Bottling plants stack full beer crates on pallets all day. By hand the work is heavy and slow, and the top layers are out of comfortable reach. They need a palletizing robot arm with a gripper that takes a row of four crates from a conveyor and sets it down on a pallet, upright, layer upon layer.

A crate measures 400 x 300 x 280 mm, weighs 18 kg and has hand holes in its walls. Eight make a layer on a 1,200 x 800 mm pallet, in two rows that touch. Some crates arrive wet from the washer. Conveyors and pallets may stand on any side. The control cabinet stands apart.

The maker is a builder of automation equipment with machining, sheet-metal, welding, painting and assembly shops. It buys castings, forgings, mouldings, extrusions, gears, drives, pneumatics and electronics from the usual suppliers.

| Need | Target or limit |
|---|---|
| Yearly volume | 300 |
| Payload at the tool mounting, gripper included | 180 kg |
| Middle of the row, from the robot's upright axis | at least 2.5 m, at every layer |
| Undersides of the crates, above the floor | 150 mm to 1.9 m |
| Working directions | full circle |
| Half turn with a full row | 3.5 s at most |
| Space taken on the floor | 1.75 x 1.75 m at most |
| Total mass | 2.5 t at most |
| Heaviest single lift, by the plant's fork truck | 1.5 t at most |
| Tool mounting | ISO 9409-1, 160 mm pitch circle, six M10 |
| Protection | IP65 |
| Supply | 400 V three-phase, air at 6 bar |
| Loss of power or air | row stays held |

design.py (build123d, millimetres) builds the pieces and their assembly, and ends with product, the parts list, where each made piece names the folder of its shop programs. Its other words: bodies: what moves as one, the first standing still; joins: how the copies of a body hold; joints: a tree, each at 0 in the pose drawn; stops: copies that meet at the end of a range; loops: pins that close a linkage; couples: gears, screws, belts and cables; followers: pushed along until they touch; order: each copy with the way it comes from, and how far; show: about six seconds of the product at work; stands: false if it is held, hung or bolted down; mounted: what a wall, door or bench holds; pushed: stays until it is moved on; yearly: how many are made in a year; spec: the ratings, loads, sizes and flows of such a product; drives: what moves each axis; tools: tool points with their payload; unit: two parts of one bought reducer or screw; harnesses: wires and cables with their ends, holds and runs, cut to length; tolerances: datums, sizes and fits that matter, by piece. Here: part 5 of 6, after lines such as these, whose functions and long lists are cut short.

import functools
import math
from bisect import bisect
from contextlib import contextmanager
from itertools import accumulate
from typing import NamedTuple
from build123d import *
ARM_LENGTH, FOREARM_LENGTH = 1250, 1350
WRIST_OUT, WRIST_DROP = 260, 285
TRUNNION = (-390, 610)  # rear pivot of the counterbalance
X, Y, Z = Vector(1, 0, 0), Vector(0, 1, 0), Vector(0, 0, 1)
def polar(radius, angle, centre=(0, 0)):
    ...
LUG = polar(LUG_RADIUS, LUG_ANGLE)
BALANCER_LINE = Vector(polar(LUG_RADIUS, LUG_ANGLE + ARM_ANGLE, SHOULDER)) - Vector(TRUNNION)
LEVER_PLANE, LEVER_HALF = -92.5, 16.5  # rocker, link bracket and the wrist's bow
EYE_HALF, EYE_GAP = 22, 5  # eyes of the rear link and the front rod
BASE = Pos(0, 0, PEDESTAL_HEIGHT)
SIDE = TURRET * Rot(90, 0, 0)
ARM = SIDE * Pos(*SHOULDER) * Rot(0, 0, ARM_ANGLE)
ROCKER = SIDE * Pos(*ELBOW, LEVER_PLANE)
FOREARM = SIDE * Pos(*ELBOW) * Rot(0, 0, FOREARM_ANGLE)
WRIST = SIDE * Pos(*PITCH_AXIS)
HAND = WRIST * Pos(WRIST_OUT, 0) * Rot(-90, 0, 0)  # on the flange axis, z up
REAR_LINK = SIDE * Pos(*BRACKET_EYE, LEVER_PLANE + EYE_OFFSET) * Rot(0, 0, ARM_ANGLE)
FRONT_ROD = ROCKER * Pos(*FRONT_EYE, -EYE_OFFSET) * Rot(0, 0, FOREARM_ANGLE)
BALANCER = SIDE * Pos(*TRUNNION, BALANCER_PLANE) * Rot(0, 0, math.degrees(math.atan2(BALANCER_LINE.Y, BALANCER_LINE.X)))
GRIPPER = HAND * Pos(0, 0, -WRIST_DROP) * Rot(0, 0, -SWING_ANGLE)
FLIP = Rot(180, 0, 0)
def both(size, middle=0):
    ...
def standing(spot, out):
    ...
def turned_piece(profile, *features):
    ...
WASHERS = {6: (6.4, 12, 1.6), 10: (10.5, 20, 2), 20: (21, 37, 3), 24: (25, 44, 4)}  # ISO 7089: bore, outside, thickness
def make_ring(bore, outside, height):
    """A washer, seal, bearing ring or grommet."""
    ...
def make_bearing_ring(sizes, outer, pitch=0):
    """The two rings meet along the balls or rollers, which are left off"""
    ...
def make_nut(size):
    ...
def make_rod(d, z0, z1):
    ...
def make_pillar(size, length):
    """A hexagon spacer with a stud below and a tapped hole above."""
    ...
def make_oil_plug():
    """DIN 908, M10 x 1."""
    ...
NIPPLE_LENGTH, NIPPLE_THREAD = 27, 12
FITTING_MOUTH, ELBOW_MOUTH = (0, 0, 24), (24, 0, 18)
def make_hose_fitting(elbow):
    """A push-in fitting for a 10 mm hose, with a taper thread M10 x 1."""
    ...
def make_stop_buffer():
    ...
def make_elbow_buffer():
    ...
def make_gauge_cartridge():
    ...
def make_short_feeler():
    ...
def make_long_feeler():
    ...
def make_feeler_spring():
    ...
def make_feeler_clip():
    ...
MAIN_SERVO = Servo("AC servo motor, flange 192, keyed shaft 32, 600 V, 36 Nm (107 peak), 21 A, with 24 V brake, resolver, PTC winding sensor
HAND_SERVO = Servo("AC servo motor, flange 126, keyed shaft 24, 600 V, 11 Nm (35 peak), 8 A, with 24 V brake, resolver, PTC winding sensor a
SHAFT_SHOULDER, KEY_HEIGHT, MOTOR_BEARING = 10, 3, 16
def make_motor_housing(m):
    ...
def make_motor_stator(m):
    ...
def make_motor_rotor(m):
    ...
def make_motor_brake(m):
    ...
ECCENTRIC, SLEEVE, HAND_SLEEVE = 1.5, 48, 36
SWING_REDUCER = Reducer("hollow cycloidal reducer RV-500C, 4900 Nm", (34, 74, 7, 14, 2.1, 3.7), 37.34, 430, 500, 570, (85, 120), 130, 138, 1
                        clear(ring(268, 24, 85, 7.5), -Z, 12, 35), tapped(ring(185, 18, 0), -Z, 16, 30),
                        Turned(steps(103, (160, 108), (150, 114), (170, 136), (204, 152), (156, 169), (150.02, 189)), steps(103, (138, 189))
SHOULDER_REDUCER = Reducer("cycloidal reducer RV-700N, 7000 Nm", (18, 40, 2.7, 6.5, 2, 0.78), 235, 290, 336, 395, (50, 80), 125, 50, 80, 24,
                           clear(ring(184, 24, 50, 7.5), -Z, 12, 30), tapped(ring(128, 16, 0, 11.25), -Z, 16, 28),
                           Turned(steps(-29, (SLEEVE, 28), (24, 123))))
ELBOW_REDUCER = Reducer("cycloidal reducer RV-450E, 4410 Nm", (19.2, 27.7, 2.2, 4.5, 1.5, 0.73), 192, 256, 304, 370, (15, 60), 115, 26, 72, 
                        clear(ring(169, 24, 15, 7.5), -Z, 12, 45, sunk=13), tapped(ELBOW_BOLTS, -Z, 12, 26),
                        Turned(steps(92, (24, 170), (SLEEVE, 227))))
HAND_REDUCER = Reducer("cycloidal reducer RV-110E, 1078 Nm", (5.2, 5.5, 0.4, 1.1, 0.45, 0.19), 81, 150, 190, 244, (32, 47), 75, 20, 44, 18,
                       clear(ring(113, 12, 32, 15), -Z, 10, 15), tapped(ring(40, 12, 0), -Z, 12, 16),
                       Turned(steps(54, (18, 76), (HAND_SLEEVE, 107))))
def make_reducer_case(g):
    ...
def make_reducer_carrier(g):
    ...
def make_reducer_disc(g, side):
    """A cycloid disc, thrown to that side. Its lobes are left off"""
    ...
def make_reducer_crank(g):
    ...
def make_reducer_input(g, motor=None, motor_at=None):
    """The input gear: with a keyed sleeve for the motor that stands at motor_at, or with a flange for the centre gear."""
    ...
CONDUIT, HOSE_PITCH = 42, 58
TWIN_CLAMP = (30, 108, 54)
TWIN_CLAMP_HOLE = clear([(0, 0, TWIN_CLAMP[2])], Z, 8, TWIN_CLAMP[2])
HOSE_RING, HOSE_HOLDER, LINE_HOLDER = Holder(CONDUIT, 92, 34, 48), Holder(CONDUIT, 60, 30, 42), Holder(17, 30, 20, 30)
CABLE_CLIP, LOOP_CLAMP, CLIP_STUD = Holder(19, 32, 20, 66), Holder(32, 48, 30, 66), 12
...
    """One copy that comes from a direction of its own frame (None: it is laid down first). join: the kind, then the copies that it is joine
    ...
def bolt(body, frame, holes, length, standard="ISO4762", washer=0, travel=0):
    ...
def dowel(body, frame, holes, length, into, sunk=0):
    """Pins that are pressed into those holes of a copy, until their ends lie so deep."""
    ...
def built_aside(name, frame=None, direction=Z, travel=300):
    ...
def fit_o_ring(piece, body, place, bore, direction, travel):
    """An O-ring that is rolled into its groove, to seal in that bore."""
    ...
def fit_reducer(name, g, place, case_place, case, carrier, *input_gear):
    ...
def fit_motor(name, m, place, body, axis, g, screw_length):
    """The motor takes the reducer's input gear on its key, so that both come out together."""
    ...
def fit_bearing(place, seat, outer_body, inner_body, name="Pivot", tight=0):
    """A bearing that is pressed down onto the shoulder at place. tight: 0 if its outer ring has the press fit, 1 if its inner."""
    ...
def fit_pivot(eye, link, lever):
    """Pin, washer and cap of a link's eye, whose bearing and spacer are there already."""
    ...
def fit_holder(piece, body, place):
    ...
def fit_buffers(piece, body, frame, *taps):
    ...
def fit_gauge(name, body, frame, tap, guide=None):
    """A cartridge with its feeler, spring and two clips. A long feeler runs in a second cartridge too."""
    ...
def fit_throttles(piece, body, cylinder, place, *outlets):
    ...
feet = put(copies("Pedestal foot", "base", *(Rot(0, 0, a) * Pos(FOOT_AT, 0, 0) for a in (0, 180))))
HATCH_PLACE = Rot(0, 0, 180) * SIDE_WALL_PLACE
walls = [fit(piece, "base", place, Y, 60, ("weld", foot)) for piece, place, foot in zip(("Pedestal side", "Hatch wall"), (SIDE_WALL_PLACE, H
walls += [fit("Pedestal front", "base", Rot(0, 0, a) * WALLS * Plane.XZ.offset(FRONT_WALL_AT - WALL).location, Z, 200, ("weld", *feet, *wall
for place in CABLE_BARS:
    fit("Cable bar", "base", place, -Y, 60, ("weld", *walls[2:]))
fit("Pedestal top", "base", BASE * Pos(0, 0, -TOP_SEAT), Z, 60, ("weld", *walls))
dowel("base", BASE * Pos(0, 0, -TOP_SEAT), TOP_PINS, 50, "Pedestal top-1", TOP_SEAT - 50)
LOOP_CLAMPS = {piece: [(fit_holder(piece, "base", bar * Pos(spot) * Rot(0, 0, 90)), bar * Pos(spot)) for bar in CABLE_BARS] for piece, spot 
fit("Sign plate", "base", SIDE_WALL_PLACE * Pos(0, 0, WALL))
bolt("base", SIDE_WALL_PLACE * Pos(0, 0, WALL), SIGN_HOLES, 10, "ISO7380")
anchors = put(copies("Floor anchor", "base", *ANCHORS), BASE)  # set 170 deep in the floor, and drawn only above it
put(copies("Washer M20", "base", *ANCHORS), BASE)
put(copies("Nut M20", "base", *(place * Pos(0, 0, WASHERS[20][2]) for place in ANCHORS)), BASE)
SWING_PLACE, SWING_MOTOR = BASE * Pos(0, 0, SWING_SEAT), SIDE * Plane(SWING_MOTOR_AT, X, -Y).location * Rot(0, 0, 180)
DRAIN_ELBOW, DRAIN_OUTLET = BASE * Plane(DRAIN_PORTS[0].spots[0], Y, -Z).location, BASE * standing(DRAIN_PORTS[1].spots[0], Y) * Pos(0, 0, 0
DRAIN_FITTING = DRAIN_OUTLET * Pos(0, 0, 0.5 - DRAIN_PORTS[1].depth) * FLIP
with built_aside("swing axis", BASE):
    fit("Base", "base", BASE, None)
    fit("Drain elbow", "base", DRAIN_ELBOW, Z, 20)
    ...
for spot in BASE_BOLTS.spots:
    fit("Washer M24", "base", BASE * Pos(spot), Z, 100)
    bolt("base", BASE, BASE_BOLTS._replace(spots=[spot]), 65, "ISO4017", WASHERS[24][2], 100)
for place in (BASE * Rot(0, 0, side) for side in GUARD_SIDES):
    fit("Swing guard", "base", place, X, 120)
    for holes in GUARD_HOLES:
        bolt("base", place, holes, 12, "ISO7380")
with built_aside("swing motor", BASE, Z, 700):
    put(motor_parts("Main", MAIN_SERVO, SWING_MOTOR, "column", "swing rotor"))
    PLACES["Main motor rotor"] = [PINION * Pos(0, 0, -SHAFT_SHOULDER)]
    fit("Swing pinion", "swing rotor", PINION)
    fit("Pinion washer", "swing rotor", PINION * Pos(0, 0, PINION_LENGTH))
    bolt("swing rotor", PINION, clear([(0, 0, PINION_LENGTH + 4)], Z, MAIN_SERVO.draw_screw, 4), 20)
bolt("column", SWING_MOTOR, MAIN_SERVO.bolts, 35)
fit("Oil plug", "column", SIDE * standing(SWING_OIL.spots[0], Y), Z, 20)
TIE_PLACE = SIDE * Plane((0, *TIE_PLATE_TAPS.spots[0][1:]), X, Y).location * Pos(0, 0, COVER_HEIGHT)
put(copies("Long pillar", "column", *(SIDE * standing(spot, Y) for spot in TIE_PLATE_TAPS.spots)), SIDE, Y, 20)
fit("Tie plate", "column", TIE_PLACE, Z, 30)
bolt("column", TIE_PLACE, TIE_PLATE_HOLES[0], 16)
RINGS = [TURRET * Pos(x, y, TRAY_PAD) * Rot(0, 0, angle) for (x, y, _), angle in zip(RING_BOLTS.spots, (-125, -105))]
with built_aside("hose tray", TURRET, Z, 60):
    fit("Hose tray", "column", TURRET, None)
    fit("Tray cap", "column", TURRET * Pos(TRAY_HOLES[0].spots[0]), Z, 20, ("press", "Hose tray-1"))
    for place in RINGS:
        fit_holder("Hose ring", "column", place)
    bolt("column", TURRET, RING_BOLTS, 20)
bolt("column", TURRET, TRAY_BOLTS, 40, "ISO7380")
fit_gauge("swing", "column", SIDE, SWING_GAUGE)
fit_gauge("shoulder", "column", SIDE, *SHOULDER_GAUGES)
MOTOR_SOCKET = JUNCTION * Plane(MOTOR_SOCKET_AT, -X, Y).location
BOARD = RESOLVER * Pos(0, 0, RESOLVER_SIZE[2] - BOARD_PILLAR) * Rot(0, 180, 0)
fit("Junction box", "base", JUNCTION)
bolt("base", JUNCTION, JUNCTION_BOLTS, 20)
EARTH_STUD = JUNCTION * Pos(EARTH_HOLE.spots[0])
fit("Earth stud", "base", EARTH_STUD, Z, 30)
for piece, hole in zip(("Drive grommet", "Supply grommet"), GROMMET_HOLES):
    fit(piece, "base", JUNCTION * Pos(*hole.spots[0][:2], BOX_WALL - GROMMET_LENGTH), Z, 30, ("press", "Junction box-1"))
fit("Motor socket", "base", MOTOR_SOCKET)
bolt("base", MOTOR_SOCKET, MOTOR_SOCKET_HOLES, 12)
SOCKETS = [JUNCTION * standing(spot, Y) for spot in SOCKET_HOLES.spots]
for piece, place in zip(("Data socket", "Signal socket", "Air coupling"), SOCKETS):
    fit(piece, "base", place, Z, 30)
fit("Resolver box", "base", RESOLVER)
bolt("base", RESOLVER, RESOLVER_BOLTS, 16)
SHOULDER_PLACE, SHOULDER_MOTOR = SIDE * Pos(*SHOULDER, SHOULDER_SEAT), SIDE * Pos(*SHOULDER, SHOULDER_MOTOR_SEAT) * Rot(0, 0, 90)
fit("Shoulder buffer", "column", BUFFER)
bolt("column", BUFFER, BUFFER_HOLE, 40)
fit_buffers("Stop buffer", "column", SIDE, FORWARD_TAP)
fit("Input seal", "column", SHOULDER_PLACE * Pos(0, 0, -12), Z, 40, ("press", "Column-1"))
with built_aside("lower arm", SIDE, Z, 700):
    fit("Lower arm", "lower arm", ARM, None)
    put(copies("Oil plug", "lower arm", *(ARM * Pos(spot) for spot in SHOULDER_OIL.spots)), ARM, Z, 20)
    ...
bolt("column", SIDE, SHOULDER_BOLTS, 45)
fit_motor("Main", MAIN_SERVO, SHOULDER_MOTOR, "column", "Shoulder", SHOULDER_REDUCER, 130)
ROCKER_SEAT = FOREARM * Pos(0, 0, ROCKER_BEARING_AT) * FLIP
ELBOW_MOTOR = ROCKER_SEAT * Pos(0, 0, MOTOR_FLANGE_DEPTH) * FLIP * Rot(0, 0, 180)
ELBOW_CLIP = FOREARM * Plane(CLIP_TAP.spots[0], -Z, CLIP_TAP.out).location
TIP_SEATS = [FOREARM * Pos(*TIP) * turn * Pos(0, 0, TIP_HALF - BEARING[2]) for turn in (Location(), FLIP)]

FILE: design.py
with built_aside("forearm", SIDE, -Z, 200):
    fit("Elbow housing", "forearm", FOREARM, None)
    fit("Forearm shell", "forearm", FOREARM, X, 80, ("glue", "Elbow housing-1"))
    fit("Forearm tip", "forearm", FOREARM, X, 80, ("glue", "Forearm shell-1"))
    for holes in JOINT_PINS[0] + JOINT_PINS[1]:
        dowel("forearm", FOREARM, holes, JOINT_PIN[1], "Forearm shell-1", 1.5)
    for place in TIP_SEATS:
        fit_bearing(place, "Forearm tip-1", "forearm", "wrist")
    fit_gauge("elbow", "forearm", FOREARM, *ELBOW_GAUGES)
    fit_buffers("Rocker buffer", "forearm", FOREARM, *FAR_LUG_TAPS)
    elbow_clip = fit_holder("Tall clip", "forearm", ELBOW_CLIP)
    filler, drain = (FOREARM * standing(port.spots[0], port.out) for port in ELBOW_OIL)
    fit("Oil nipple", "forearm", filler, Z, 20)
    for place in (filler * Pos(0, 0, NIPPLE_LENGTH), drain):
        fit("Oil plug", "forearm", place, Z, 20)
    for window, sunk, wall in ((SHELL_WINDOW, 0, "Forearm shell-1"), (ELBOW_WINDOW, 22, "Elbow housing-1")):
        fit("Arm grommet", "forearm", FOREARM * standing(window.spots[0], window.out) * Pos(0, 0, -sunk - ARM_GROMMET[1]), Z, 50, ("press", wall))
    with built_aside("elbow reducer", SIDE, Z, 150):
        fit_reducer("Elbow", ELBOW_REDUCER, ARM * Pos(*ARM_HEAD) * ELBOW_REDUCER_AT, FOREARM * ELBOW_REDUCER_AT, "forearm", "lower arm")
    bolt("forearm", FOREARM * ELBOW_REDUCER_AT, ELBOW_REDUCER.case_bolts, 55)
fit("Bolt ring", "lower arm", ARM * Pos(*ARM_HEAD, DISH_FLOOR))
bolt("lower arm", ARM * Pos(*ARM_HEAD, DISH_FLOOR), BOLT_RING_HOLES, 55)
with built_aside("elbow cap", ARM, Z, 120):
    fit("Elbow cap", "lower arm", ARM * Pos(*ARM_HEAD, DISH_FLOOR), None)
    fit_o_ring("Cap seal", "lower arm", ARM * Pos(*ARM_HEAD, DISH_FLOOR + CAP_GROOVE), CAP_BORE, -Z, 20)
bolt("lower arm", ARM * Pos(*ARM_HEAD, DISH_FLOOR), ELBOW_CAP_HOLES, 16)
with built_aside("rocker", ROCKER_SEAT, Z, 120):
    fit("Rocker", "rocker", ROCKER, None)
    put(copies("Rocker bearing outer ring", "rocker", ROCKER_SEAT) + copies("Rocker bearing inner ring", "forearm", ROCKER_SEAT), ROCKER_SEAT)
    fit("Rocker ring", "rocker", ROCKER * FLIP * Pos(0, 0, LEVER_HALF))
    bolt("rocker", ROCKER * FLIP * Pos(0, 0, LEVER_HALF), ROCKER_RING_HOLES, 30, "ISO7380")
with built_aside("motor flange", ROCKER_SEAT, Z, 120):
    fit("Motor flange", "forearm", ROCKER_SEAT, None)
    fit_o_ring("Flange seal", "forearm", ROCKER_SEAT * Pos(0, 0, FLANGE_GROOVE), 100, -Z, 20)
bolt("forearm", ROCKER_SEAT, MOTOR_FLANGE_BOLTS, 50)
fit("Input seal", "forearm", ROCKER_SEAT * Pos(0, 0, 20), Z, 40, ("press", "Motor flange-1"))
fit_motor("Main", MAIN_SERVO, ELBOW_MOTOR, "forearm", "Elbow", ELBOW_REDUCER, 110)

# Wrist
HAND_PLACE, HAND_MOTOR = HAND * Pos(0, 0, HAND_REDUCER_AT), WRIST * Plane((WRIST_OUT, HAND_MOTOR_SEAT, 0), Z, -Y).location
GAUGE_PLACE = WRIST * Pos(0, 0, GAUGE_PAD - GAUGE_PLATE_THICKNESS)
WRIST_LINE_HOLDER = WRIST * Pos(WRIST_HOLDER) * Rot(0, 0, -85)
with built_aside("wrist", FOREARM, X, 200):
    fit("Wrist housing", "wrist", WRIST, None)
    fit_holder("Line holder", "wrist", WRIST_LINE_HOLDER)
    bolt("wrist", WRIST, WRIST_HOLDER_HOLE, 60)
    with built_aside("motor adapter", HAND, -Z, 120):
        fit("Motor adapter", "wrist", HAND, None)
        fit("Hand input seal", "wrist", HAND * Pos(0, 0, -112), Z, 60, ("press", "Motor adapter-1"))
    bolt("wrist", HAND, ADAPTER_BOLTS, 20)
    with built_aside("hand reducer", HAND, -Z, 100):
        fit_reducer("Hand", HAND_REDUCER, GRIPPER * Pos(0, 0, FLANGE_LENGTH), HAND_PLACE, "wrist", "flange")
    bolt("wrist", HAND_PLACE, HAND_REDUCER.case_bolts, 45)
    put(copies("Rotary union stator", "wrist", HAND) + copies("Rotary union rotor", "flange", GRIPPER * Pos(0, 0, WRIST_DROP)), HAND, -Z, 80)
    bolt("wrist", HAND, UNION_HOLES, 16)
    fit("Oil plug", "wrist", HAND * standing(UNION_PORT.spots[0], UNION_PORT.out), Z, 20)
    fit("Tool flange", "flange", GRIPPER, -Z)
    bolt("flange", GRIPPER, FLANGE_BOLTS, 30)
    fit("Oil plug", "flange", GRIPPER * standing(FLANGE_DRAIN.spots[0], -Z), Z, 20)
    dowel("flange", GRIPPER, UNION_DOWEL, 20, "Tool flange-1", 3)
    bolt("flange", GRIPPER, UNION_BOLTS, 20)
    fit("Gauge plate", "wrist", GAUGE_PLACE, -Z, 30)
    bolt("wrist", GAUGE_PLACE, GAUGE_PLATE_HOLES, 20)
    fit_gauge("flange", "wrist", GAUGE_PLACE, FLANGE_GAUGE)
    fit_motor("Hand", HAND_SERVO, HAND_MOTOR, "wrist", "Hand", HAND_REDUCER, 45)
    for place in (HAND * standing(spot, ADAPTER_OIL.out) for spot in ADAPTER_OIL.spots):
        fit("Oil nipple", "wrist", place, Z, 50)
        fit("Oil plug", "wrist", place * Pos(0, 0, NIPPLE_LENGTH), Z, 20)
for turn in (Location(), FLIP):
    fit("Trunnion shim", "wrist", WRIST * turn * Pos(0, 0, TIP_HALF))
    fit("Wrist trunnion", "wrist", WRIST * turn * Pos(0, 0, CHEEK_FACE))
    bolt("wrist", WRIST * turn * Pos(0, 0, CHEEK_FACE), TRUNNION_BOLTS, 25)

# Levelling links
BRACKET_PLACE = SIDE * Pos(0, 0, LEVER_PLANE)
fit("Link bracket", "column", BRACKET_PLACE, -Z, 60)
bolt("column", BRACKET_PLACE, BRACKET_HOLES, 60)
REAR_EYES = [(REAR_LINK * Pos(*spot), lever) for spot, lever in zip(LINK_EYES, ("column", "rocker"))]
FRONT_EYES = [(FRONT_ROD * FLIP, "rocker"), (FRONT_ROD * Pos(FOREARM_LENGTH, 0) * Rot(0, 180, 0), "wrist")]
for eye, lever in REAR_EYES + FRONT_EYES:
    fit("Pin spacer", lever, eye * Pos(0, 0, -EYE_HALF - EYE_GAP), Z, 30)
with built_aside("rear link", SIDE, Z, 60):
    fit("Rear link", "rear link", REAR_LINK, None)
    for eye, lever in REAR_EYES:
        fit_bearing(eye * Pos(0, 0, BEARING_AT), "Rear link-1", "rear link", lever)
with built_aside("front rod", SIDE, -Z, 60):
    fit("Rod tube", "front rod", FRONT_ROD, None)
    for eye, lever in FRONT_EYES:
        name = fit("Rod eye", "front rod", eye, -X, 80, ("glue", "Rod tube-1"))
        fit("Rod pin", "front rod", eye * standing(ROD_EYE_PIN.spots[0], -Y) * Pos(0, 0, SOCKET_R - ROD_PIN_LENGTH / 2), -Z, 70, ("press", name))
        fit_bearing(eye * Pos(0, 0, BEARING_AT), name, "front rod", lever)
for eyes, link in ((REAR_EYES, "rear link"), (FRONT_EYES, "front rod")):
    for eye, lever in eyes:
        fit_pivot(eye, link, lever)

# Counterbalance
CYLINDER_AXIS = BALANCER * Rot(0, 90, 0)
ROD_EYE_PLACE = BALANCER * Pos(BALANCER_LINE.length, 0, 0)
ROD_AXIS = ROD_EYE_PLACE * Rot(0, 90, 0)
fit("Eye spacer", "lower arm", ARM * Pos(*LUG))
with built_aside("counterbalance"):
    fit("Cylinder eye", "balancer", BALANCER, None)
    fit("Cylinder barrel", "balancer", CYLINDER_AXIS, Z, 40, ("weld", "Cylinder eye-1"))
    fit("Manifold", "balancer", BALANCER, X, 40, ("weld", "Cylinder barrel-1"))
    fit_bearing(BALANCER * Pos(0, 0, EYE_SHOULDER), "Cylinder eye-1", "balancer", "column", "Eye")
    fit("Pin spacer", "column", SIDE * Pos(*TRUNNION, TRUNNION_SEAT), -Z, 60)
    with built_aside("piston", BALANCER, X, 320):
        fit("Piston rod", "balancer rod", ROD_AXIS, None)
        fit("Piston", "balancer rod", ROD_AXIS * Pos(0, 0, PISTON_AT), -Z, 40)
        fit("Set screw", "balancer rod", ROD_AXIS * standing((PISTON_TAP.d / 2 + LOCK_SCREW, 0, PISTON_AT + PISTON_LOCK.spots[0][2]), X), Z, 25)
        for piece, _, z in PISTON_RINGS:  # the seal is stretched into its groove before the band goes on
            fit(piece, "balancer rod", ROD_AXIS * Pos(0, 0, PISTON_AT + z), Z if z > PISTON_LENGTH / 2 else -Z, 30, ("press", "Piston-1") if piece == "Piston seal" else None)
    with built_aside("gland", BALANCER, X, 220):
        fit("Gland", "balancer", CYLINDER_AXIS, None)
        fit_o_ring("Gland seal", "balancer", CYLINDER_AXIS * Pos(0, 0, GLAND_GROOVE), MANIFOLD_BORE, -Z, 20)
        for piece, _, z in GLAND_RINGS:
            fit(piece, "balancer", CYLINDER_AXIS * Pos(0, 0, z), Z if z > MANIFOLD_X[1] else -Z, 30)
    bolt("balancer", CYLINDER_AXIS, GLAND_BOLTS, 25)
    with built_aside("rod end", BALANCER, X, 60):
        fit("Rod end", "balancer rod", ROD_EYE_PLACE, None)
        fit_bearing(ROD_EYE_PLACE * Pos(0, 0, -LUG_BEARING[2] / 2), "Rod end-1", "balancer rod", "lower arm", "Lug")
        fit("Grease nipple", "balancer rod", ROD_EYE_PLACE * standing(GREASE_TAP.spots[0], GREASE_TAP.out), Z, 15)
    put(copies("Accumulator", "balancer", *(BALANCER * standing(spot, -X) for spot in ACCUMULATOR_PORTS.spots)), BALANCER, -X, 20)
    for hole in GALLERY:
        fit("Oil plug", "balancer", BALANCER * standing(hole.spots[0], hole.out), Z, 20)
    for piece, spot in zip(("Filling valve", "Pressure gauge"), SERVICE_PORTS.spots):
        fit(piece, "balancer", BALANCER * standing(spot, -Z), Z, 20)
detour(BALANCER, (0, 0, 6), (-4, 70, 0), (-90, 156, 0))
fit("Lug pin", "lower arm", ARM * Pos(*LUG), Z, 150)
fit("Lug washer", "lower arm", ARM * Pos(*LUG, LUG_PIN_Z[1]), Z, 20)
bolt("lower arm", ARM * Pos(*LUG), LUG_PIN_HOLE, 140, washer=LUG_WASHER[2])
put(copies("Hood pillar", "balancer", *(BALANCER * Pos(spot) for holes in HOOD_TAPS for spot in holes.spots)), BALANCER, Z, 20)
fit("Hood", "balancer", BALANCER, Z, 200)
put(copies("Washer M6", "balancer", *(BALANCER * Pos(spot) for spot in HOOD_HOLES.spots)), BALANCER, Z, 20)
bolt("balancer", BALANCER, HOOD_HOLES, 12, "ISO7380", WASHERS[6][2])
fit("Trunnion pin", "column", SIDE * Pos(*TRUNNION), Z, 200)
for piece, z, turn in (("Trunnion plate", PLATE_FACE, Location()), ("Pocket plate", -PLATE_FACE - SIDE_PLATE, FLIP)):
    with built_aside(piece.lower(), SIDE * turn, Z, 80):
        plate = fit(piece, "column", SIDE * Pos(0, 0, z), None)
        fit("Fork pocket", "column", SIDE * Pos(0, POCKET_Y) * turn * Pos(0, 0, PLATE_FACE + SIDE_PLATE + POCKET_SECTION[1] / 2), join=("weld", plate))
    put(copies("Fit bolt", "column", *(SIDE * Pos(*spot) * turn * Pos(0, 0, PLATE_FACE + SIDE_PLATE) for spot in OUTRIGGER_BOLTS)), SIDE * turn, Z, 90)

# Gripper
HALVES = [(GRIPPER, "right jaw"), (GRIPPER * Rot(0, 0, 180), "left jaw")]
LIFTS = [half * Pos(LIFT_AT, 0, BEAM_Z[1]) * FLIP for half, _ in HALVES]
CLAMPS = [half * Plane((MOUNT_X[0], 0, CLAMP_AXIS), -Y, X).location for half, _ in HALVES]
LIFT_SWITCHES = [LIFTS[1] * Rot(0, 0, 180) * Pos(0, 0, z) for z in (-LIFT_CYLINDER.head - AIR_PISTON / 2, END_CAP + 15 - LIFT_CYLINDER.length)]  # down and up, on the far side
DECK_PLACE = GRIPPER * Pos(0, 0, FRAME_Z[1] + FRAME_SHEET)
TERMINAL, VALVES = DECK_PLACE * Pos(*TERMINAL_AT), DECK_PLACE * Pos(*VALVE_AT)
JAW_LEVER_PLACE = GRIPPER * Pos(0, 0, CENTRING_Z[1] + LEVER_BUSH[4]) * Rot(0, 0, JAW_LEVER_ANGLE)
JAW_TIE_AT = Pos(*polar(JAW_LEVER_ARM, JAW_LEVER_ANGLE), CARRIER_Z - TIE_BALL[1] / 2) * Plane(JAW_TIE_LINE / 2, JAW_TIE_LINE, Z).location
TIE_EYES = {jaw: [half * JAW_TIE_AT * turn * Pos(-JAW_TIE_LINE.length / 2, 0) for turn in (Location(), Rot(0, 180, 0))] for half, jaw in HALVES}  # on the lever, under the carrier
THROTTLES = {}
with built_aside("gripper head", GRIPPER, -Z, 60):
    fit("Gripper beam", "flange", GRIPPER, None)
    fit("Hose guide", "flange", GRIPPER * Pos(*GUIDE_TAP.spots[0][:2], BEAM_Z[1]), Z, 40)
    for k, place in enumerate(LIFTS, 1):
        with built_aside(f"lift {k}", GRIPPER, Z, 200):
            put([*copies("Lift cylinder", "flange", place), *copies("Lift bush", "flange", *(place * Pos(0, 0, z) for z in LIFT_BUSHES_AT)), *copies("Lift piston", "gripper frame", place),
                 *copies("Cushion screw", "flange", place * Plane(CUSHION_PORT.spots[0], -Z, -X).location)])
            THROTTLES["lift", k] = fit_throttles("Lift throttle", "flange", LIFT_CYLINDER, place, Z, Z)
    bolt("flange", GRIPPER, LIFT_BOLTS, 50)
    for place in LIFT_SWITCHES:
        fit("Lift switch", "flange", place, -Y, 30, ("clamp", "Lift cylinder-2"))
    for spot in SPACER_SEATS.spots:
        fit("Flange spacer", "flange", GRIPPER * Pos(spot), Z, 30, ("press", "Gripper beam-1"))
    with built_aside("flange ring", GRIPPER, Z, 30):
        fit("Flange ring", "flange", GRIPPER, None)
        fit("Diamond pin", "flange", GRIPPER * Pos(RING_HOLES[1].spots[0]), Z, 30, ("press", "Flange ring-1"))
put(copies("Washer M10", "flange", *(GRIPPER * standing(spot, -Z) for spot in BEAM_BOLTS.spots)), GRIPPER, -Z, 20)
bolt("flange", GRIPPER, BEAM_BOLTS, 100, washer=WASHERS[10][2])
for k, (half, _) in enumerate(HALVES, 1):
    fit("Rod foot", "gripper frame", half * Pos(LIFT_AT, 0, FOOT_Z[0]), -Z, 50, ("press", f"Lift piston-{k}"))
    bolt("gripper frame", half * Pos(LIFT_AT, 0, FOOT_Z[0]), ROD_FOOT_SCREW, 40)
with built_aside("gripper frame", GRIPPER, -Z, 100):  # MAG fillet welds
    wall = fit("Frame end", "gripper frame", GRIPPER * Plane.YZ.offset(TUBE_HALF).location, None)
    tubes = [fit("Gripper frame", "gripper frame", GRIPPER * Pos(0, y, sum(FRAME_Z) / 2) * turn, -X, 30, ("weld", wall)) for y, turn in zip(both(RAIL_Y), (Location(), FLIP))]
    fit("Frame end", "gripper frame", HALVES[1][0] * Plane.YZ.offset(TUBE_HALF).location, Z, 30, ("weld", *tubes))
    for (half, _), x, sides in zip(HALVES, HOSE_BARS_AT, (tubes, tubes[::-1])):
        fit("Frame bridge", "gripper frame", half * Pos(0, 0, BRIDGE_Z[0]), -Z, 40, ("weld", *tubes))
        fit("Hose bar", "gripper frame", GRIPPER * Pos(x, 0, HOSE_BAR_TOP - FRAME_SHEET), -Z, 40, ("weld", *tubes))
        fit("Cross member", "gripper frame", half * Pos(LIFT_AT, 0, FOOT_Z[0] - CROSS_THICKNESS), Z, 40, ("weld", *tubes))
        for y, tube in zip(both(RAIL_Y), sides):
            fit("Rail bed", "gripper frame", half * Pos(0, y), -Z, 30, ("weld", tube))
    fit("Valve deck", "gripper frame", DECK_PLACE * Pos(0, 0, -FRAME_SHEET), Z, 30, ("weld", *tubes))
    for k, ((half, jaw), place) in enumerate(zip(HALVES, CLAMPS), 1):
        with built_aside(f"{jaw} cylinder", half, -Z, 100):
            fit("Cylinder mount", "gripper frame", half, None)
            put(copies("Clamp cylinder", "gripper frame", place) + copies("Clamp piston", jaw, place), half, -X, 320)
            for piece, (x, z) in JAW_SWITCHES.items() if k == 1 else ():
                fit(piece, "gripper frame", half * Plane((x, -SWITCH_FLOOR, CLAMP_AXIS + z), X, -Y).location, Z, 15, ("clamp", "Clamp cylinder-1"))
            THROTTLES["clamp", k] = fit_throttles("Jaw throttle", "gripper frame", CLAMP_CYLINDER, place, Y, -Z)
            bolt("gripper frame", half, MOUNT_HOLES, 45)
            fit("Jaw lug", jaw, half, X, 40)
        for y in both(RAIL_Y):
            _, carriage = put(copies("Guide rail", "gripper frame", half * Pos(0, y)) + copies("Carriage", jaw, half * Pos(0, y)), half, -Z, 60)
            bolt("gripper frame", half * Pos(0, y), RAIL_HOLES._replace(spots=RAIL_HOLES.spots[4:]), 25)
            bolt("gripper frame", half * Pos(0, y), RAIL_HOLES._replace(spots=RAIL_HOLES.spots[:4]), 25)
            ORDER[-1][-1]["aside"] = {carriage: [129 * v for v in way(half, X)]}
        with built_aside(jaw, half, -Z, 60):
            pad = half * Plane((JAW_X[0] - PAD_PLATE, 0, PAD_AT), Y, X).location
            plate = fit("Jaw", jaw, half, None)
            for y in both(42):
                fit("Jaw gusset", jaw, half * Plane((JAW_X[1], y + GUSSET_THICKNESS / 2, CARRIER_Z), X, -Y).location, X, 30, ("weld", plate))
            fit("Jaw carrier", jaw, half * Pos(0, 0, CARRIER_Z), Z, 30)
            bolt(jaw, half * Pos(0, 0, CARRIER_Z), JAW_BOLTS, 35)
        bolt(jaw, half * Pos(0, 0, CARRIER_Z), CARRIER_BOLTS, 25)
        bolt(jaw, half * Pos(0, 0, CARRIER_Z), LUG_BOLTS, 35)
        backing = fit("Pad plate", jaw, pad, -Z, 30)
        bolt(jaw, half, PAD_BOLTS, 45)
        fit("Jaw pad", jaw, pad * Pos(0, 0, -PAD_RUBBER), -Z, 30, ("glue", backing))
    bolt("gripper frame", GRIPPER, MOUNT_BOLTS, 25, travel=120)
    put(copies("Centring post", "gripper frame", *(GRIPPER * Pos(spot) for spot in POSTS)), GRIPPER, -Z, 120)
    bolt("gripper frame", GRIPPER, POST_BOLTS, 25, travel=120)
    CENTRING = GRIPPER * Pos(0, 0, CENTRING_Z[0])
    with built_aside("centring frame"):
        fit("Centring frame", "gripper frame", CENTRING, None)
        with built_aside("jaw lever", GRIPPER, Z, 30):
            fit("Jaw lever", "jaw lever", JAW_LEVER_PLACE, None)
            fit("Lever bush", "jaw lever", CENTRING * Pos(LEVER_PIN_SEAT.spots[0]), -Z, 20, ("press", "Jaw lever-1"))
        fit("Lever pin", "gripper frame", CENTRING * Pos(LEVER_PIN_SEAT.spots[0]), Z, 40, ("press", "Centring frame-1"))
        for half, jaw in HALVES:
            tie, eyes = f"{jaw} tie", TIE_EYES[jaw]
            with built_aside(tie, GRIPPER, Z, 30):
                fit("Jaw tie", tie, half * JAW_TIE_AT * Plane.YZ.location, None)
                for eye, body in zip(eyes, ("jaw lever", jaw)):
                    with built_aside(f"end of the {tie} on the {body}", eye, -X, 30):
                        put(copies("Tie end", tie, eye) + copies("Tie ball", body, eye))
                        fit("Nut M10", tie, eye * Plane((JAW_TIE_LINE.length / 2 - JAW_TIE_HALF, 0, 0), Y, -X).location, -Z, 35)
            fit("Washer M10", "jaw lever", eyes[0] * Pos(TIE_BALL_HOLE.spots[0]), Z, 20)
            bolt("jaw lever", eyes[0], TIE_BALL_HOLE, 25, washer=WASHERS[10][2])
    detour(GRIPPER, (0, 0, -100), (0, -400, 0))
    bolt("gripper frame", CENTRING, CENTRING_BOLTS, 40)
    for jaw, (_, eye) in TIE_EYES.items():
        fit("Washer M10", jaw, eye * Pos(TIE_BALL_HOLE.spots[0]), Z, 20)
        bolt(jaw, eye, TIE_BALL_HOLE, 30, washer=WASHERS[10][2])
    for place in (CENTRING * Rot(0, 0, a) * Plane((x, -CENTRING_SIZE[1] / 2, 10), X, -Y).location for a in (0, 180) for x in FORKS_AT):
        fit("Centring fork", "gripper frame", place, Z, 30)
        bolt("gripper frame", place, FORK_HOLES, 16, "ISO7380")
    for piece, place, holes, length in (("Terminal box", TERMINAL, TERMINAL_HOLES, 8), ("Valve block", VALVES, VALVE_HOLES, 16)):
        fit(piece, "gripper frame", place)
        bolt("gripper frame", place, holes, length)
    fit("Pressure switch", "gripper frame", VALVES * Pos(PRESSURE_PORT.spots[0]), Z, 60)
for half, _ in HALVES:
    for side, spots in ((1, ROD_FOOT_HOLES.spots[:2]), (-1, ROD_FOOT_HOLES.spots[2:])):
        bolt("gripper frame", half * Pos(LIFT_AT, 0, FOOT_Z[0]), ROD_FOOT_HOLES._replace(spots=spots), 20)
        detour(half, (0, 0, 40), (0, 200 * side, 0))

# Hose clamps, straps and covers
ARM_CLAMPS = [ARM * CHANNEL * Pos(x, 0) for x in (0, CLAMP_SPACING)]
fit("Clamp plate", "lower arm", ARM_CLAMPS[0] * Pos(0, 0, -CLAMP_SHEET), Z, 80)
bolt("lower arm", ARM_CLAMPS[0] * Pos(0, 0, -CLAMP_SHEET), CLAMP_PLATE_HOLES[0], 16, "ISO7380")
for body, place in (*(("lower arm", place) for place in ARM_CLAMPS), ("forearm", FOREARM * FOREARM_CLAMP)):
    fit("Twin clamp", body, place, Z, 80)
    bolt(body, place, TWIN_CLAMP_HOLE, 70)
put(copies("Long pillar", "lower arm", *(ARM * CHANNEL * Pos(x, 0) for x in COVER_PILLARS)), ARM * CHANNEL, Z, 80)
STRAP_HOLDERS = [FOREARM * Pos(s.x, s.holder, s.z) * Rot(0, 0, angle) * FLIP for s, angle in ((UPPER_STRAP, 4), (LOWER_STRAP, 4))]
for piece, strap, place in zip(("Upper strap", "Lower strap"), (UPPER_STRAP, LOWER_STRAP), STRAP_HOLDERS):
    fit(piece, "forearm", FOREARM * Pos(strap.x, 0, strap.z), Z, 30)
    bolt("forearm", FOREARM * Pos(strap.x, 0, strap.z), strap.holes[0], 12, "ISO7380")
    fit_holder("Hose holder", "forearm", place)
    last_holder, = bolt("forearm", FOREARM * Pos(strap.x, 0, strap.z), strap.holes[1], 16, "ISO7380")
fit("Arm cover", "lower arm", ARM * CHANNEL * Pos(0, 0, COVER_HEIGHT), Z, 60)
bolt("lower arm", ARM * CHANNEL * Pos(0, 0, COVER_HEIGHT), COVER_HOLES, 12, "ISO7380")
fit("Hatch cover", "base", HATCH_PLACE * Pos(0, 0, WALL))
bolt("base", HATCH_PLACE * Pos(0, 0, WALL), HATCH_HOLES, 10, "ISO7380")
for piece, box, size in (("Junction gasket", JUNCTION, JUNCTION_SIZE), ("Resolver gasket", RESOLVER, RESOLVER_SIZE)):
    fit(piece, "base", box * Pos(0, 0, size[2]), Z, 20)
with built_aside("resolver lid", RESOLVER, Z, 60):
    fit("Resolver lid", "base", RESOLVER * Pos(0, 0, RESOLVER_SIZE[2]), None)
    put(copies("Board pillar", "base", *(BOARD * Pos(x, y, -BOARD_PILLAR) for x, y, _ in BOARD_HOLES.spots)), BOARD, Z, 20)
    fit("Resolver board", "base", BOARD)
    bolt("base", BOARD, BOARD_HOLES, 6)
bolt("base", RESOLVER * Pos(0, 0, RESOLVER_SIZE[2]), lid_holes(RESOLVER_SIZE), 16, "ISO7380")
fit("Junction lid", "base", JUNCTION * Pos(0, 0, JUNCTION_SIZE[2]), Z, 60)
bolt("base", JUNCTION * Pos(0, 0, JUNCTION_SIZE[2]), lid_holes(JUNCTION_SIZE), 16, "ISO7380")
for k in range(4):
    fit("Crate", "gripper frame", GRIPPER * Pos((k - 1.5) * CRATE[0], 0, CRATE_TOP - CRATE[2]), -Z, 300)


# ---------------------------------------------------------------- wiring
# Rails, all from the cabinet, which stands apart and holds their fuses. Its two-channel stop circuit cuts the drives and drops the brakes.
#   600 V link, one servo drive an axis: swing, shoulder and elbow 21 A each at rated torque (no cycle asks that of all three), flange 8 A; by the motor socket
#   earth: from the motor socket to a stud in the base, and by a core of each cable to its motor, and so to column, forearm and wrist
#   24 V brakes, one output an axis, 1 A each; by the motor socket, two cores in each motor's cable
#   24 V 0.5 A and RS-422 for the resolver card; by the data socket, whose 17-pole insert takes no other plug
#   24 V 1 A, four valve outputs and six switch inputs for the gripper; by the 12-pole signal socket
#     Both valves are bistable and every cylinder has piloted check valves, so that jaws and lift stay where they are if power or air fails.
#     The terminal box's ports have the standard pins: 1 24 V, 3 0 V, 4 and 2 a signal each.
#   air at 6 bar; by the coupling
# Each resolver has its own screened cable to the card: swing J2, shoulder J3, elbow J4, flange J5. Two of its cores bring the winding's PTC sensor, on which the card trips the drive.
DATA_NETS = ["+24V", "GND", "TX_P", "TX_N", "RX_P", "RX_N"]
PORT_NETS = {"jaw valve": ("CLAMP", "RELEASE"), "lift valve": ("RAISE", "LOWER"), "right jaw": ("SHUT", "OPEN"), "pressure": ("GRIPPED", "AIR_LOW"), "lift": ("DOWN", "UP")}
GRIPPER_NETS = ["IO_24V", "IO_0V", *(net for nets in PORT_NETS.values() for net in nets)]
CORE_COLOURS = ["brown", "blue", "white", "green", "yellow", "grey", "pink", "red", "black", "violet", "grey-pink", "red-blue"]
MOTORS = [("Main motor housing-1", MAIN_SERVO, SWING_MOTOR), ("Main motor housing-2", MAIN_SERVO, SHOULDER_MOTOR),
          ("Main motor housing-3", MAIN_SERVO, ELBOW_MOTOR), ("Hand motor housing-1", HAND_SERVO, HAND_MOTOR)]


def resolver_nets(axis):
    return ["EXC_P", "EXC_N", f"SIN{axis}", "VMID", f"COS{axis}", "VMID", f"PTC{axis}", "GND"]


def end(on, by, frame, spot, out, **more):
    return {"on": on, "by": by, "at": point(frame, *spot), "out": way(frame, out), **more}


def hold(frame, spot, along, **by):
    return {**by, "at": point(frame, *spot), "along": way(frame, along)}


def led(frame, *spots):
    return [point(frame, *spot) for spot in spots]


def conduit(*via):
    return {"via": list(via), "cover": "conduit 32"}


def signal_cable(kind, d, start, to, nets, pins=None, amps=0.1):
    return {"kind": kind, "d": d, "from": start, "to": to, "cores": [[net, str(k), str(pins[k - 1] if pins else k), colour, amps] for k, (net, colour) in enumerate(zip(nets, CORE_COLOURS), 1)]}


def motor_cable(axis, area, d, amps):
    cores = [(f"U{axis}", "black", amps), (f"V{axis}", "brown", amps), ("PE", "green-yellow", 0), (f"BRAKE{axis}", "red 1 mm2", 1), ("BRAKE_0V", "blue 1 mm2", 1), (f"W{axis}", "grey", amps)]
    return {"kind": f"6x{area} screened robot cable 600 V", "d": d, "from": "cabinet", "to": f"power{axis}",
            "cores": [[net, str(6 * (axis - 1) + k), str(k), colour, current] for k, (net, colour, current) in enumerate(cores, 1)]}


def hose(d, start, to):
    return {"kind": f"blue PU hose {d}x{d - 2}", "d": d, "from": start, "to": to}


def swing_loop(y_tunnel, y):
    """The run from the junction box through the pedestal's clamps. From the last, both bundles rise for 1.3 m along the swing axis, which takes its 185 degrees at 140 a metre"""
    return {"via": ["grommet", 445, *led(BASE, (-335, y_tunnel, 12), (-300, (y + y_tunnel) / 2, -120)), "fall", 562, "low",
                    520, *led(BASE, (-255, y, -985), (-150, y, -1030), (-45, y, -985)), "rise"], "cover": "ties"}


def dress_holds(grommet, hole, clamp, tie_x, bundle, ring_number, side):
    """What holds one of the two conduits, from the junction box to the forearm."""
    bore = (0, side * HOSE_PITCH / 2, TWIN_CLAMP[2] / 2)
    return {"grommet": hold(JUNCTION, (*hole.spots[0][:2], BOX_WALL / 2), -Z, by=grommet), "plate": hold(TIE_PLACE, (tie_x, -12, TIE_SHEET + bundle / 2), Y, tie="Tie plate-1"),
            **{name: hold(place, (0, 0, LOOP_CLAMP.height), along, by=copy) for name, (copy, place), along in zip(LOOP_HOLDS, LOOP_CLAMPS[clamp], (Y, Y, -Y))},
            "ring": hold(RINGS[ring_number - 1], (0, 0, HOSE_RING.height), X, by=f"Hose ring-{ring_number}"),
            **{name: hold(place, bore, X, by=f"Twin clamp-{k}") for k, (name, place) in enumerate(zip(("foot", "head", "forearm"), PLACES["Twin clamp"]), 1)}}


DRIVE_HARNESS = {
    "name": "Drives", "after": last_holder,
    "ends": {"cabinet": end("Junction box-1", "heavy-duty 25", MOTOR_SOCKET, (0, 0, -14), -Z, drawn="Motor socket-1", amps=40, mm2=6, fitted_in_place=True),
             "earth": end("Earth stud-1", "ring M6", EARTH_STUD, (0, 0, EARTH_COLLAR), Y, row=way(EARTH_STUD, Z)),
             **{f"card{axis}": {"board": "Resolver board-1", "ref": f"J{axis + 1}", "keyed": "numbered sleeves"} for axis in range(1, 5)},
             **{f"{name}{axis}": end(on, plug, frame, socket, Y, fitted_in_place=True, keyed="numbered sleeves", **rating) for axis, (on, m, frame) in enumerate(MOTORS, 1)
                for (name, plug, rating), socket in zip((("power", "M23 6", {"amps": 28, "mm2": 4}), ("resolver", "M23 12", {})), m.sockets)}},
    "holds": {**dress_holds("Drive grommet-1", GROMMET_HOLES[0], "Loop clamp", TIES_AT[0], 42, 2, -1), "window": hold(JUNCTION, (110, -4, 104), -X),
              "elbow": hold(ELBOW_CLIP, (0, 0, TALL_CLIP.height), X, by=elbow_clip),
              "upper": hold(FOREARM, (UPPER_STRAP.x, sum(UPPER_STRAP.screws) / 2, UPPER_STRAP.z - 8), X, tie="Upper strap-1"),
              "lower": hold(FOREARM, (LOWER_STRAP.x, sum(LOWER_STRAP.screws) / 2, LOWER_STRAP.z - 8), X, tie="Lower strap-1")},
    "runs": [["cabinet", 185, "grommet"], ["cabinet", 140, "earth"], *([f"card{axis}", 135, "window"] for axis in range(1, 5)), ["window", 150, "grommet"],
             swing_loop(TUNNELS.spots[0][1], LOOP_Y[0]), ["rise", 1800, *led(BASE, (0, LOOP_Y[0], 0), (0, LOOP_Y[0], 250)), *led(SIDE, (15, 440, 0), (100, 545, -60), (145, 490, -190)), "plate"],
             ["plate", 540, *led(SIDE, (80, 500, -440), (-80, 610, -400)), "power1"], ["plate", 525, *led(SIDE, (90, 520, -420), (-80, 650, -380)), "resolver1"],
             ["plate", 600, *led(SIDE, (140, 550, -430), (140, 770, -340)), "power2"], ["plate", 545, *led(SIDE, (160, 550, -410), (165, 780, -360)), "resolver2"],
             conduit("plate", 1030, *led(SIDE, (290, 440, -480), (450, 425, -320), (450, 425, -20)), "ring"),
             conduit("ring", 620, *led(SIDE, (355, 470, 330), (385, 650, 350)), "foot"), conduit("foot", CLAMP_SPACING, "head"),
             conduit("head", 625, *led(FOREARM, (75, -60, 255), (130, 35, 235), (235, 90, 150)), "forearm"),
             ["forearm", 790, *led(FOREARM, (430, 90, 78), (415, 70, 10), (320, 30, -12), (232, -25, -10), (202, -110, -6), (190, -210, 20), (115, -265, 52)), "elbow"],
             ["elbow", 530, "power3"], ["elbow", 565, "resolver3"], ["forearm", 172, "upper", 648, "lower"],
             ["lower", 470, *led(WRIST, (-30, 60, 135), (80, 30, 150)), "power4"], ["lower", 470, *led(WRIST, (-20, 80, 135), (80, 60, 150)), "resolver4"]],
    "wires": [["PE", "cabinet.25", "earth.1", "6 mm2 green-yellow flex 600 V"]],
    "cables": [*(motor_cable(axis, 4, POWER_D, 21) for axis in (1, 2, 3)), motor_cable(4, 1, HAND_POWER_D, 8),
               *(signal_cable("8x0.14 screened robot cable", RESOLVER_D, f"card{axis}", f"resolver{axis}", resolver_nets(axis), (10, 7, 1, 2, 11, 12, 8, 9)) for axis in range(1, 5))]}
DATA_HARNESS = {
    "name": "Data link", "after": last_holder,
    "ends": {"cabinet": end("Junction box-1", "M23 17", SOCKETS[0], (0, 0, -14), -Z, drawn="Data socket-1"), "card": {"board": "Resolver board-1", "ref": "J1", "keyed": "red housing"}},
    "runs": [["cabinet", 280, "card"]], "cables": [signal_cable("6x0.25 screened cable", 6.1, "cabinet", "card", DATA_NETS, amps=0.5)]}
SUPPLY_HARNESS = {
    "name": "Gripper supply", "after": last_holder,
    "ends": {"cabinet": end("Junction box-1", "M23 12", SOCKETS[1], (0, 0, -14), -Z, drawn="Signal socket-1", fitted_in_place=True), "mains air": end("Air coupling-1", "fitting", SOCKETS[2], (0, 0, -14), -Z),
             "air": end("Rotary union stator-1", "fitting", HAND, UNION_INLETS[0], Z), "signals": end("Rotary union stator-1", "M12 12", HAND, UNION_INLETS[1], Z, fitted_in_place=True)},
    "holds": {**dress_holds("Supply grommet-1", GROMMET_HOLES[1], "Cable clip", TIES_AT[1], 42, 1, 1), "wrist": hold(WRIST_LINE_HOLDER, (0, 0, LINE_HOLDER.height), X, by="Line holder-1"),
              **{name: hold(place, (0, 0, HOSE_HOLDER.height), X, by=f"Hose holder-{k}") for k, (name, place) in enumerate(zip(("upper", "lower"), STRAP_HOLDERS), 1)}},
    "runs": [["cabinet", 160, "grommet"], ["mains air", 190, "grommet"],
             swing_loop(TUNNELS.spots[1][1], LOOP_Y[1]), ["rise", 1755, *led(BASE, (0, LOOP_Y[1], 0), (0, LOOP_Y[1], 250)), *led(SIDE, (30, 420, -35), (125, 490, -60), (190, 465, -190)), "plate"],
             conduit("plate", 990, *led(SIDE, (290, 440, -425), (395, 425, -320), (375, 425, -20)), "ring"),
             conduit("ring", 650, *led(SIDE, (205, 480, 280), (320, 660, 320)), "foot"), conduit("foot", CLAMP_SPACING, "head"),
             conduit("head", 690, *led(FOREARM, (20, -70, 255), (75, 70, 235), (205, 140, 150)), "forearm"), conduit("forearm", 202, "upper", 650, "lower"),
             ["lower", 760, *led(WRIST, (150, 280, 60), (330, 300, 60)), "wrist"],
             ["wrist", 250, "air"], ["wrist", 215, "signals"]],
    "cables": [hose(AIR_D, "mains air", "air"), signal_cable("12x0.25 robot cable", TRUNK_D, "cabinet", "signals", GRIPPER_NETS, amps=1)]}
GRIPPER_HARNESS = {
    "name": "Gripper trunk", "after": last_holder,
    "ends": {"air": end("Rotary union rotor-1", "fitting", GRIPPER * Pos(0, 0, WRIST_DROP), UNION_OUTLETS[1], -X),
             "signals": end("Rotary union rotor-1", "M12 12", GRIPPER * Pos(0, 0, WRIST_DROP), UNION_OUTLETS[0], -X),
             "valves": end("Valve block-1", "fitting", VALVES, VALVE_INLET, X), "box": end("Terminal box-1", "M12 12", TERMINAL, TERMINAL_SOCKETS["trunk"], X, fitted_in_place=True)},
    "holds": {"guide": hold(PLACES["Hose guide"][0], (0, 0, 52), -Z, by="Hose guide-1"), "fork": hold(GRIPPER, (-225, 0, 60), (-1, 0, 0.4))},
    "runs": [["air", 120, "fork"], ["signals", 80, "fork"], {"via": ["fork", 118, "guide"], "cover": "grey sleeve"},
             ["guide", 452, *led(GRIPPER, (-305, 0, -100), (-370, 70, -160)), "valves"], ["guide", 525, *led(GRIPPER, (-305, 0, -100), (-400, -70, -160)), "box"]],
    "cables": [hose(8, "air", "valves"), signal_cable("12x0.25 robot cable", TRUNK_D, "signals", "box", GRIPPER_NETS, amps=1)]}
DRAIN_HARNESS = {
    "name": "Swing oil drain", "after": "Drain fitting-1",
    "ends": {"seat": end("Drain elbow-1", "fitting", DRAIN_ELBOW, ELBOW_MOUTH, X), "wall": end("Drain fitting-1", "fitting", DRAIN_FITTING, FITTING_MOUTH, Z)},
    "runs": [["seat", 225, "wall"]], "cables": [hose(10, "seat", "wall")]}


def box_port(name, **more):
    return end("Terminal box-1", "M12 4", TERMINAL, TERMINAL_SOCKETS[name], X, keyed="numbered sleeves", **more)


def valve_harness(name):
    return {"name": f"Cable, {name}", "after": last_holder,
            "ends": {"box": box_port(name, exit=(0, 0, 1)), "valve": end("Valve block-1", "M12 4", VALVES, VALVE_SOCKETS[name], Z, keyed="numbered sleeves")},
            "runs": [["box", 160, "valve"]], "cables": [signal_cable("3x0.34 cable", 4.7, "box", "valve", ["IO_0V", *PORT_NETS[name]], (3, 4, 2), 0.2)]}


def switch_cables(port):
    """Two reed switches on one duo plug."""
    return [signal_cable("2x0.25 flex cable", 3.2, net.lower(), port, ["IO_24V", net], (1, pin)) for net, pin in zip(PORT_NETS[port], (4, 2))]


def cylinder_harness(k, side):
    """Hoses and switch cables of one half of the gripper; they lie along that side of the frame."""
    name = HALVES[k - 1][1]
    outlets = sorted((spot for spot in VALVE_OUTLETS if spot[1] * side > 0), key=lambda spot: spot[2])
    ports = {f"{cylinder} {n}": end(copy, "fitting", seat, THROTTLE_MOUTH, X) for cylinder in ("clamp", "lift") for n, (copy, seat) in enumerate(THROTTLES[cylinder, k], 1)}
    holds = {"member": hold(GRIPPER, (-LIFT_AT, MEMBER_TIE * side, FOOT_Z[0] + 8.5), X, tie="Cross member-2"),
             "window": hold(GRIPPER * Pos(0, 0, 7), WINDOW_TIES[k - 1], X, tie="Hose bar-1")}
    if side < 0:
        ends = {name: box_port(name), **{net.lower(): end(f"{piece}-1", "lead", PLACES[piece][0], (-SWITCH_SIZE[0] / 2, 0, 4.4), -X) for piece, net in zip(JAW_SWITCHES, PORT_NETS[name])}}
        cables = switch_cables(name)
        holds["floor"] = hold(GRIPPER * Pos(0, 0, 7), LIFT_TIE, X, tie="Hose bar-2")
        runs = [[name, 290, *led(VALVES, (0, -82, 30)), "member"], ["member", 565, "floor"],
                ["floor", 450, *led(GRIPPER, (295, -70, -232), (400, -65, -185)), "lift 1"], ["floor", 645, *led(GRIPPER, (295, -79, -232), (450, -75, -170)), "lift 2"],
                ["window", 490, *led(GRIPPER, (-55, -52, -303), (50, -62, -342), (160, -60, -360), (280, -58, -404)), "clamp 1"], ["window", 240, *led(GRIPPER, (-55, -52, -305), (45, -60, -360)), "clamp 2"],
                ["window", 298, *led(GRIPPER, (50, -54, -332), (130, -54, -347)), "shut"], ["window", 380, *led(GRIPPER, (50, -54, -324), (130, -54, -336)), "open"]]
    else:
        ends = {"lift": box_port("lift"), **{net.lower(): end(f"Lift switch-{n}", "lead", place, (0, -LIFT_BARREL / 2 - 6, 8), -Y) for n, (net, place) in enumerate(zip(PORT_NETS["lift"], LIFT_SWITCHES), 1)}}
        cables = switch_cables("lift")
        runs = [["lift", 360, *led(VALVES, (0, 82, 26)), "member"],
                *(["member", length, *led(GRIPPER, (-320, 90, -180), (-390, 65, -150), (-450, 35, -115)), f"lift {n}"] for n, length in ((1, 335), (2, 545))),
                ["member", 455, *led(GRIPPER, (-305, 90, -200), (-285, 150, -120), (-345, 140, 0)), "down"],
                ["member", 585, *led(GRIPPER, (-275, 100, -215), (-230, 175, -120), (-315, 175, 55)), "up"],
                ["window", 555, *led(GRIPPER, (-45, 48, -298), (12, 22, -328), (-15, 30, -372), (-80, 66, -398), (-280, 58, -404)), "clamp 1"],
                ["window", 252, *led(GRIPPER, (-45, 52, -300), (-6, 58, -336), (-42, 61, -372)), "clamp 2"]]
    return {"name": f"Air, {name}", "after": last_holder,
            "ends": {**ports, **{"valve " + port: end("Valve block-1", "fitting", VALVES, spot, X) for port, spot in zip(ports, outlets)}, **ends},
            "holds": holds,
            "runs": [*(["valve " + port, 145 if abs(spot[1]) > 30 else 153, "member"] for port, spot in zip(ports, outlets)), ["member", 295, "window"], *runs],
            "cables": [*(hose(6, "valve " + port, port) for port in ports), *cables]}


PRESSURE_HARNESS = {
    "name": "Cable, pressure switch", "after": last_holder,
    "ends": {"box": box_port("pressure"), "switch": end("Pressure switch-1", "lead", PLACES["Pressure switch"][0], PRESSURE_LEAD, -X)},
    "runs": [["box", 125, "switch"]], "cables": [signal_cable("4x0.25 flex cable", 4, "switch", "box", ["IO_24V", "IO_0V", *PORT_NETS["pressure"]], (1, 3, 4, 2))]}
HARNESSES = [DRIVE_HARNESS, DATA_HARNESS, SUPPLY_HARNESS, GRIPPER_HARNESS, DRAIN_HARNESS, *map(valve_harness, VALVE_SOCKETS), PRESSURE_HARNESS, cylinder_harness(1, -1), cylinder_harness(2, 1)]


def placed(piece, shape):
    return [place * shape for place in PLACES[piece]]


if __name__ == "__main__":
    assembly = Compound(children=[
        *placed("Pedestal foot", make_pedestal_foot()),  # Pedestal foot
        *placed("Pedestal side", make_pedestal_side()),  # Pedestal side
        *placed("Hatch wall", make_hatch_wall()),  # Hatch wall
        *placed("Hatch cover", make_hatch_cover()),  # Hatch cover
        *placed("Cable bar", make_cable_bar()),  # Cable bar
        *placed("Loop clamp", make_holder(LOOP_CLAMP, CLIP_STUD)),  # Loop clamp
        *placed("Pedestal front", make_pedestal_front()),  # Pedestal front
        *placed("Pedestal top", make_pedestal_top()),  # Pedestal top
        *placed("Sign plate", make_sign_plate()),  # Sign plate
        *placed("Floor anchor", make_rod(20, -FOOT_THICKNESS, 55)),  # Floor anchor
        *placed("Washer M20", make_ring(*WASHERS[20])),  # Washer M20
        *placed("Nut M20", make_nut(20)),  # Nut M20
        *placed("Base", make_base()),  # Base

        *placed("Drain elbow", make_hose_fitting(True)),  # Drain elbow
        *placed("Drain fitting", make_hose_fitting(False)),  # Drain fitting
        *placed("Stop buffer", make_stop_buffer()),  # Stop buffer
        *placed("Stop slider", make_stop_slider()),  # Stop slider
        *placed("Stop cover", make_stop_cover()),  # Stop cover
        *placed("Stop dog", make_stop_dog()),  # Stop dog
        *placed("Notch post", make_notch_post()),  # Notch post
        *placed("Swing guard", make_swing_guard()),  # Swing guard
        *placed("Cable tube", make_cable_tube()),  # Cable tube
        *placed("Tube foot seal", make_o_ring(*O_RINGS["Tube foot seal"])),  # Tube foot seal
        *placed("Column", make_column()),  # Column
        *placed("Tube seal", make_ring(*TUBE_SEAL)),  # Tube seal
        *placed("Swing input gear", make_reducer_input(SWING_REDUCER)),  # Swing input gear
        *placed("Swing reducer case", make_reducer_case(SWING_REDUCER)),  # Swing reducer case
        *placed("Swing reducer carrier", make_reducer_carrier(SWING_REDUCER)),  # Swing reducer carrier
        *placed("Swing main bearing", make_ring(SWING_REDUCER.carrier, SWING_REDUCER.case - 16, SWING_REDUCER.bearings[1])),  # Swing main bearing
        *placed("Swing output seal", make_ring(SWING_REDUCER.carrier, SWING_REDUCER.case - 16, 6)),  # Swing output seal
        *placed("Swing front disc", make_reducer_disc(SWING_REDUCER, -1)),  # Swing front disc
        *placed("Swing rear disc", make_reducer_disc(SWING_REDUCER, 1)),  # Swing rear disc
        *placed("Swing crankshaft", make_reducer_crank(SWING_REDUCER)),  # Swing crankshaft
        *placed("Swing case seal", make_o_ring(*O_RINGS["Swing case seal"])),  # Swing case seal
        *placed("Centre gear", make_centre_gear()),  # Centre gear
        *placed("Gear bearing outer ring", make_bearing_ring(GEAR_BEARING, True)),  # Gear bearing outer ring
        *placed("Gear bearing inner ring", make_bearing_ring(GEAR_BEARING, False)),  # Gear bearing inner ring
        *placed("Washer M24", make_ring(*WASHERS[24])),  # Washer M24
        *placed("Main motor housing", make_motor_housing(MAIN_SERVO)),  # Main motor housing
        *placed("Main motor stator", make_motor_stator(MAIN_SERVO)),  # Main motor stator
        *placed("Main motor brake", make_motor_brake(MAIN_SERVO)),  # Main motor brake
        *placed("Main motor resolver", make_ring(16.5, 52, 18)),  # Main motor resolver
        *placed("Main motor bearing", make_ring(MAIN_SERVO.shaft + 8.05, 2.5 * MAIN_SERVO.shaft, MOTOR_BEARING)),  # Main motor bearing
        *placed("Main motor rotor", make_motor_rotor(MAIN_SERVO)),  # Main motor rotor
        *placed("Swing pinion", make_swing_pinion()),  # Swing pinion
        *placed("Pinion washer", make_pinion_washer()),  # Pinion washer
        *placed("Oil plug", make_oil_plug()),  # Oil plug
        *placed("Long pillar", make_pillar(6, COVER_HEIGHT)),  # Long pillar
        *placed("Tie plate", make_tie_plate()),  # Tie plate
        *placed("Hose tray", make_hose_tray()),  # Hose tray
        *placed("Tray cap", turned_piece(TRAY_CAP)),  # Tray cap
        *placed("Hose ring", make_holder(HOSE_RING)),  # Hose ring
        *placed("Gauge cartridge", make_gauge_cartridge()),  # Gauge cartridge
        *placed("Feeler spring", make_feeler_spring()),  # Feeler spring
        *placed("Short feeler", make_short_feeler()),  # Short feeler
        *placed("Long feeler", make_long_feeler()),  # Long feeler
        *placed("Feeler clip", make_feeler_clip()),  # Feeler clip
        *placed("Gauge plate", make_gauge_plate()),  # Gauge plate
        *placed("Junction box", make_junction_box()),  # Junction box
        *placed("Earth stud", make_earth_stud()),  # Earth stud
        *placed("Drive grommet", make_grommet(GROMMET_HOLES[0].d + GROMMET_OVERSIZE["drive"], GROMMET_LENGTH, DRIVE_CABLES)),  # Drive grommet
        *placed("Supply grommet", make_grommet(GROMMET_HOLES[1].d + GROMMET_OVERSIZE["supply"], GROMMET_LENGTH, SUPPLY_CABLES)),  # Supply grommet
        *placed("Motor socket", make_motor_socket()),  # Motor socket
        *placed("Data socket", make_round_socket()),  # Data socket
        *placed("Signal socket", make_round_socket()),  # Signal socket
        *placed("Air coupling", make_round_socket()),  # Air coupling
        *placed("Resolver box", make_resolver_box()),  # Resolver box
        *placed("Shoulder buffer", make_buffer()),  # Shoulder buffer
        *placed("Input seal", make_ring(SLEEVE, 68, 10)),  # Input seal
        *placed("Lower arm", make_lower_arm()),  # Lower arm
        *placed("Elbow buffer", make_elbow_buffer()),  # Elbow buffer
        *placed("Shoulder reducer case", make_reducer_case(SHOULDER_REDUCER)),  # Shoulder reducer case
        *placed("Shoulder reducer carrier", make_reducer_carrier(SHOULDER_REDUCER)),  # Shoulder reducer carrier
        *placed("Shoulder main bearing", make_ring(SHOULDER_REDUCER.carrier, SHOULDER_REDUCER.case - 16, SHOULDER_REDUCER.bearings[1])),  # Shoulder main bearing
        *placed("Shoulder output seal", make_ring(SHOULDER_REDUCER.carrier, SHOULDER_REDUCER.case - 16, 6)),  # Shoulder output seal
        *placed("Shoulder front disc", make_reducer_disc(SHOULDER_REDUCER, -1)),  # Shoulder front disc
        *placed("Shoulder rear disc", make_reducer_disc(SHOULDER_REDUCER, 1)),  # Shoulder rear disc
        *placed("Shoulder crankshaft", make_reducer_crank(SHOULDER_REDUCER)),  # Shoulder crankshaft
        *placed("Shoulder case seal", make_o_ring(*O_RINGS["Shoulder case seal"])),  # Shoulder case seal
        *placed("Shoulder input gear", make_reducer_input(SHOULDER_REDUCER, MAIN_SERVO, PLACES["Shoulder input gear"][0].inverse() * SHOULDER_MOTOR)),  # Shoulder input gear
        *placed("Elbow housing", make_elbow_housing()),  # Elbow housing
        *placed("Forearm shell", make_forearm_shell()),  # Forearm shell
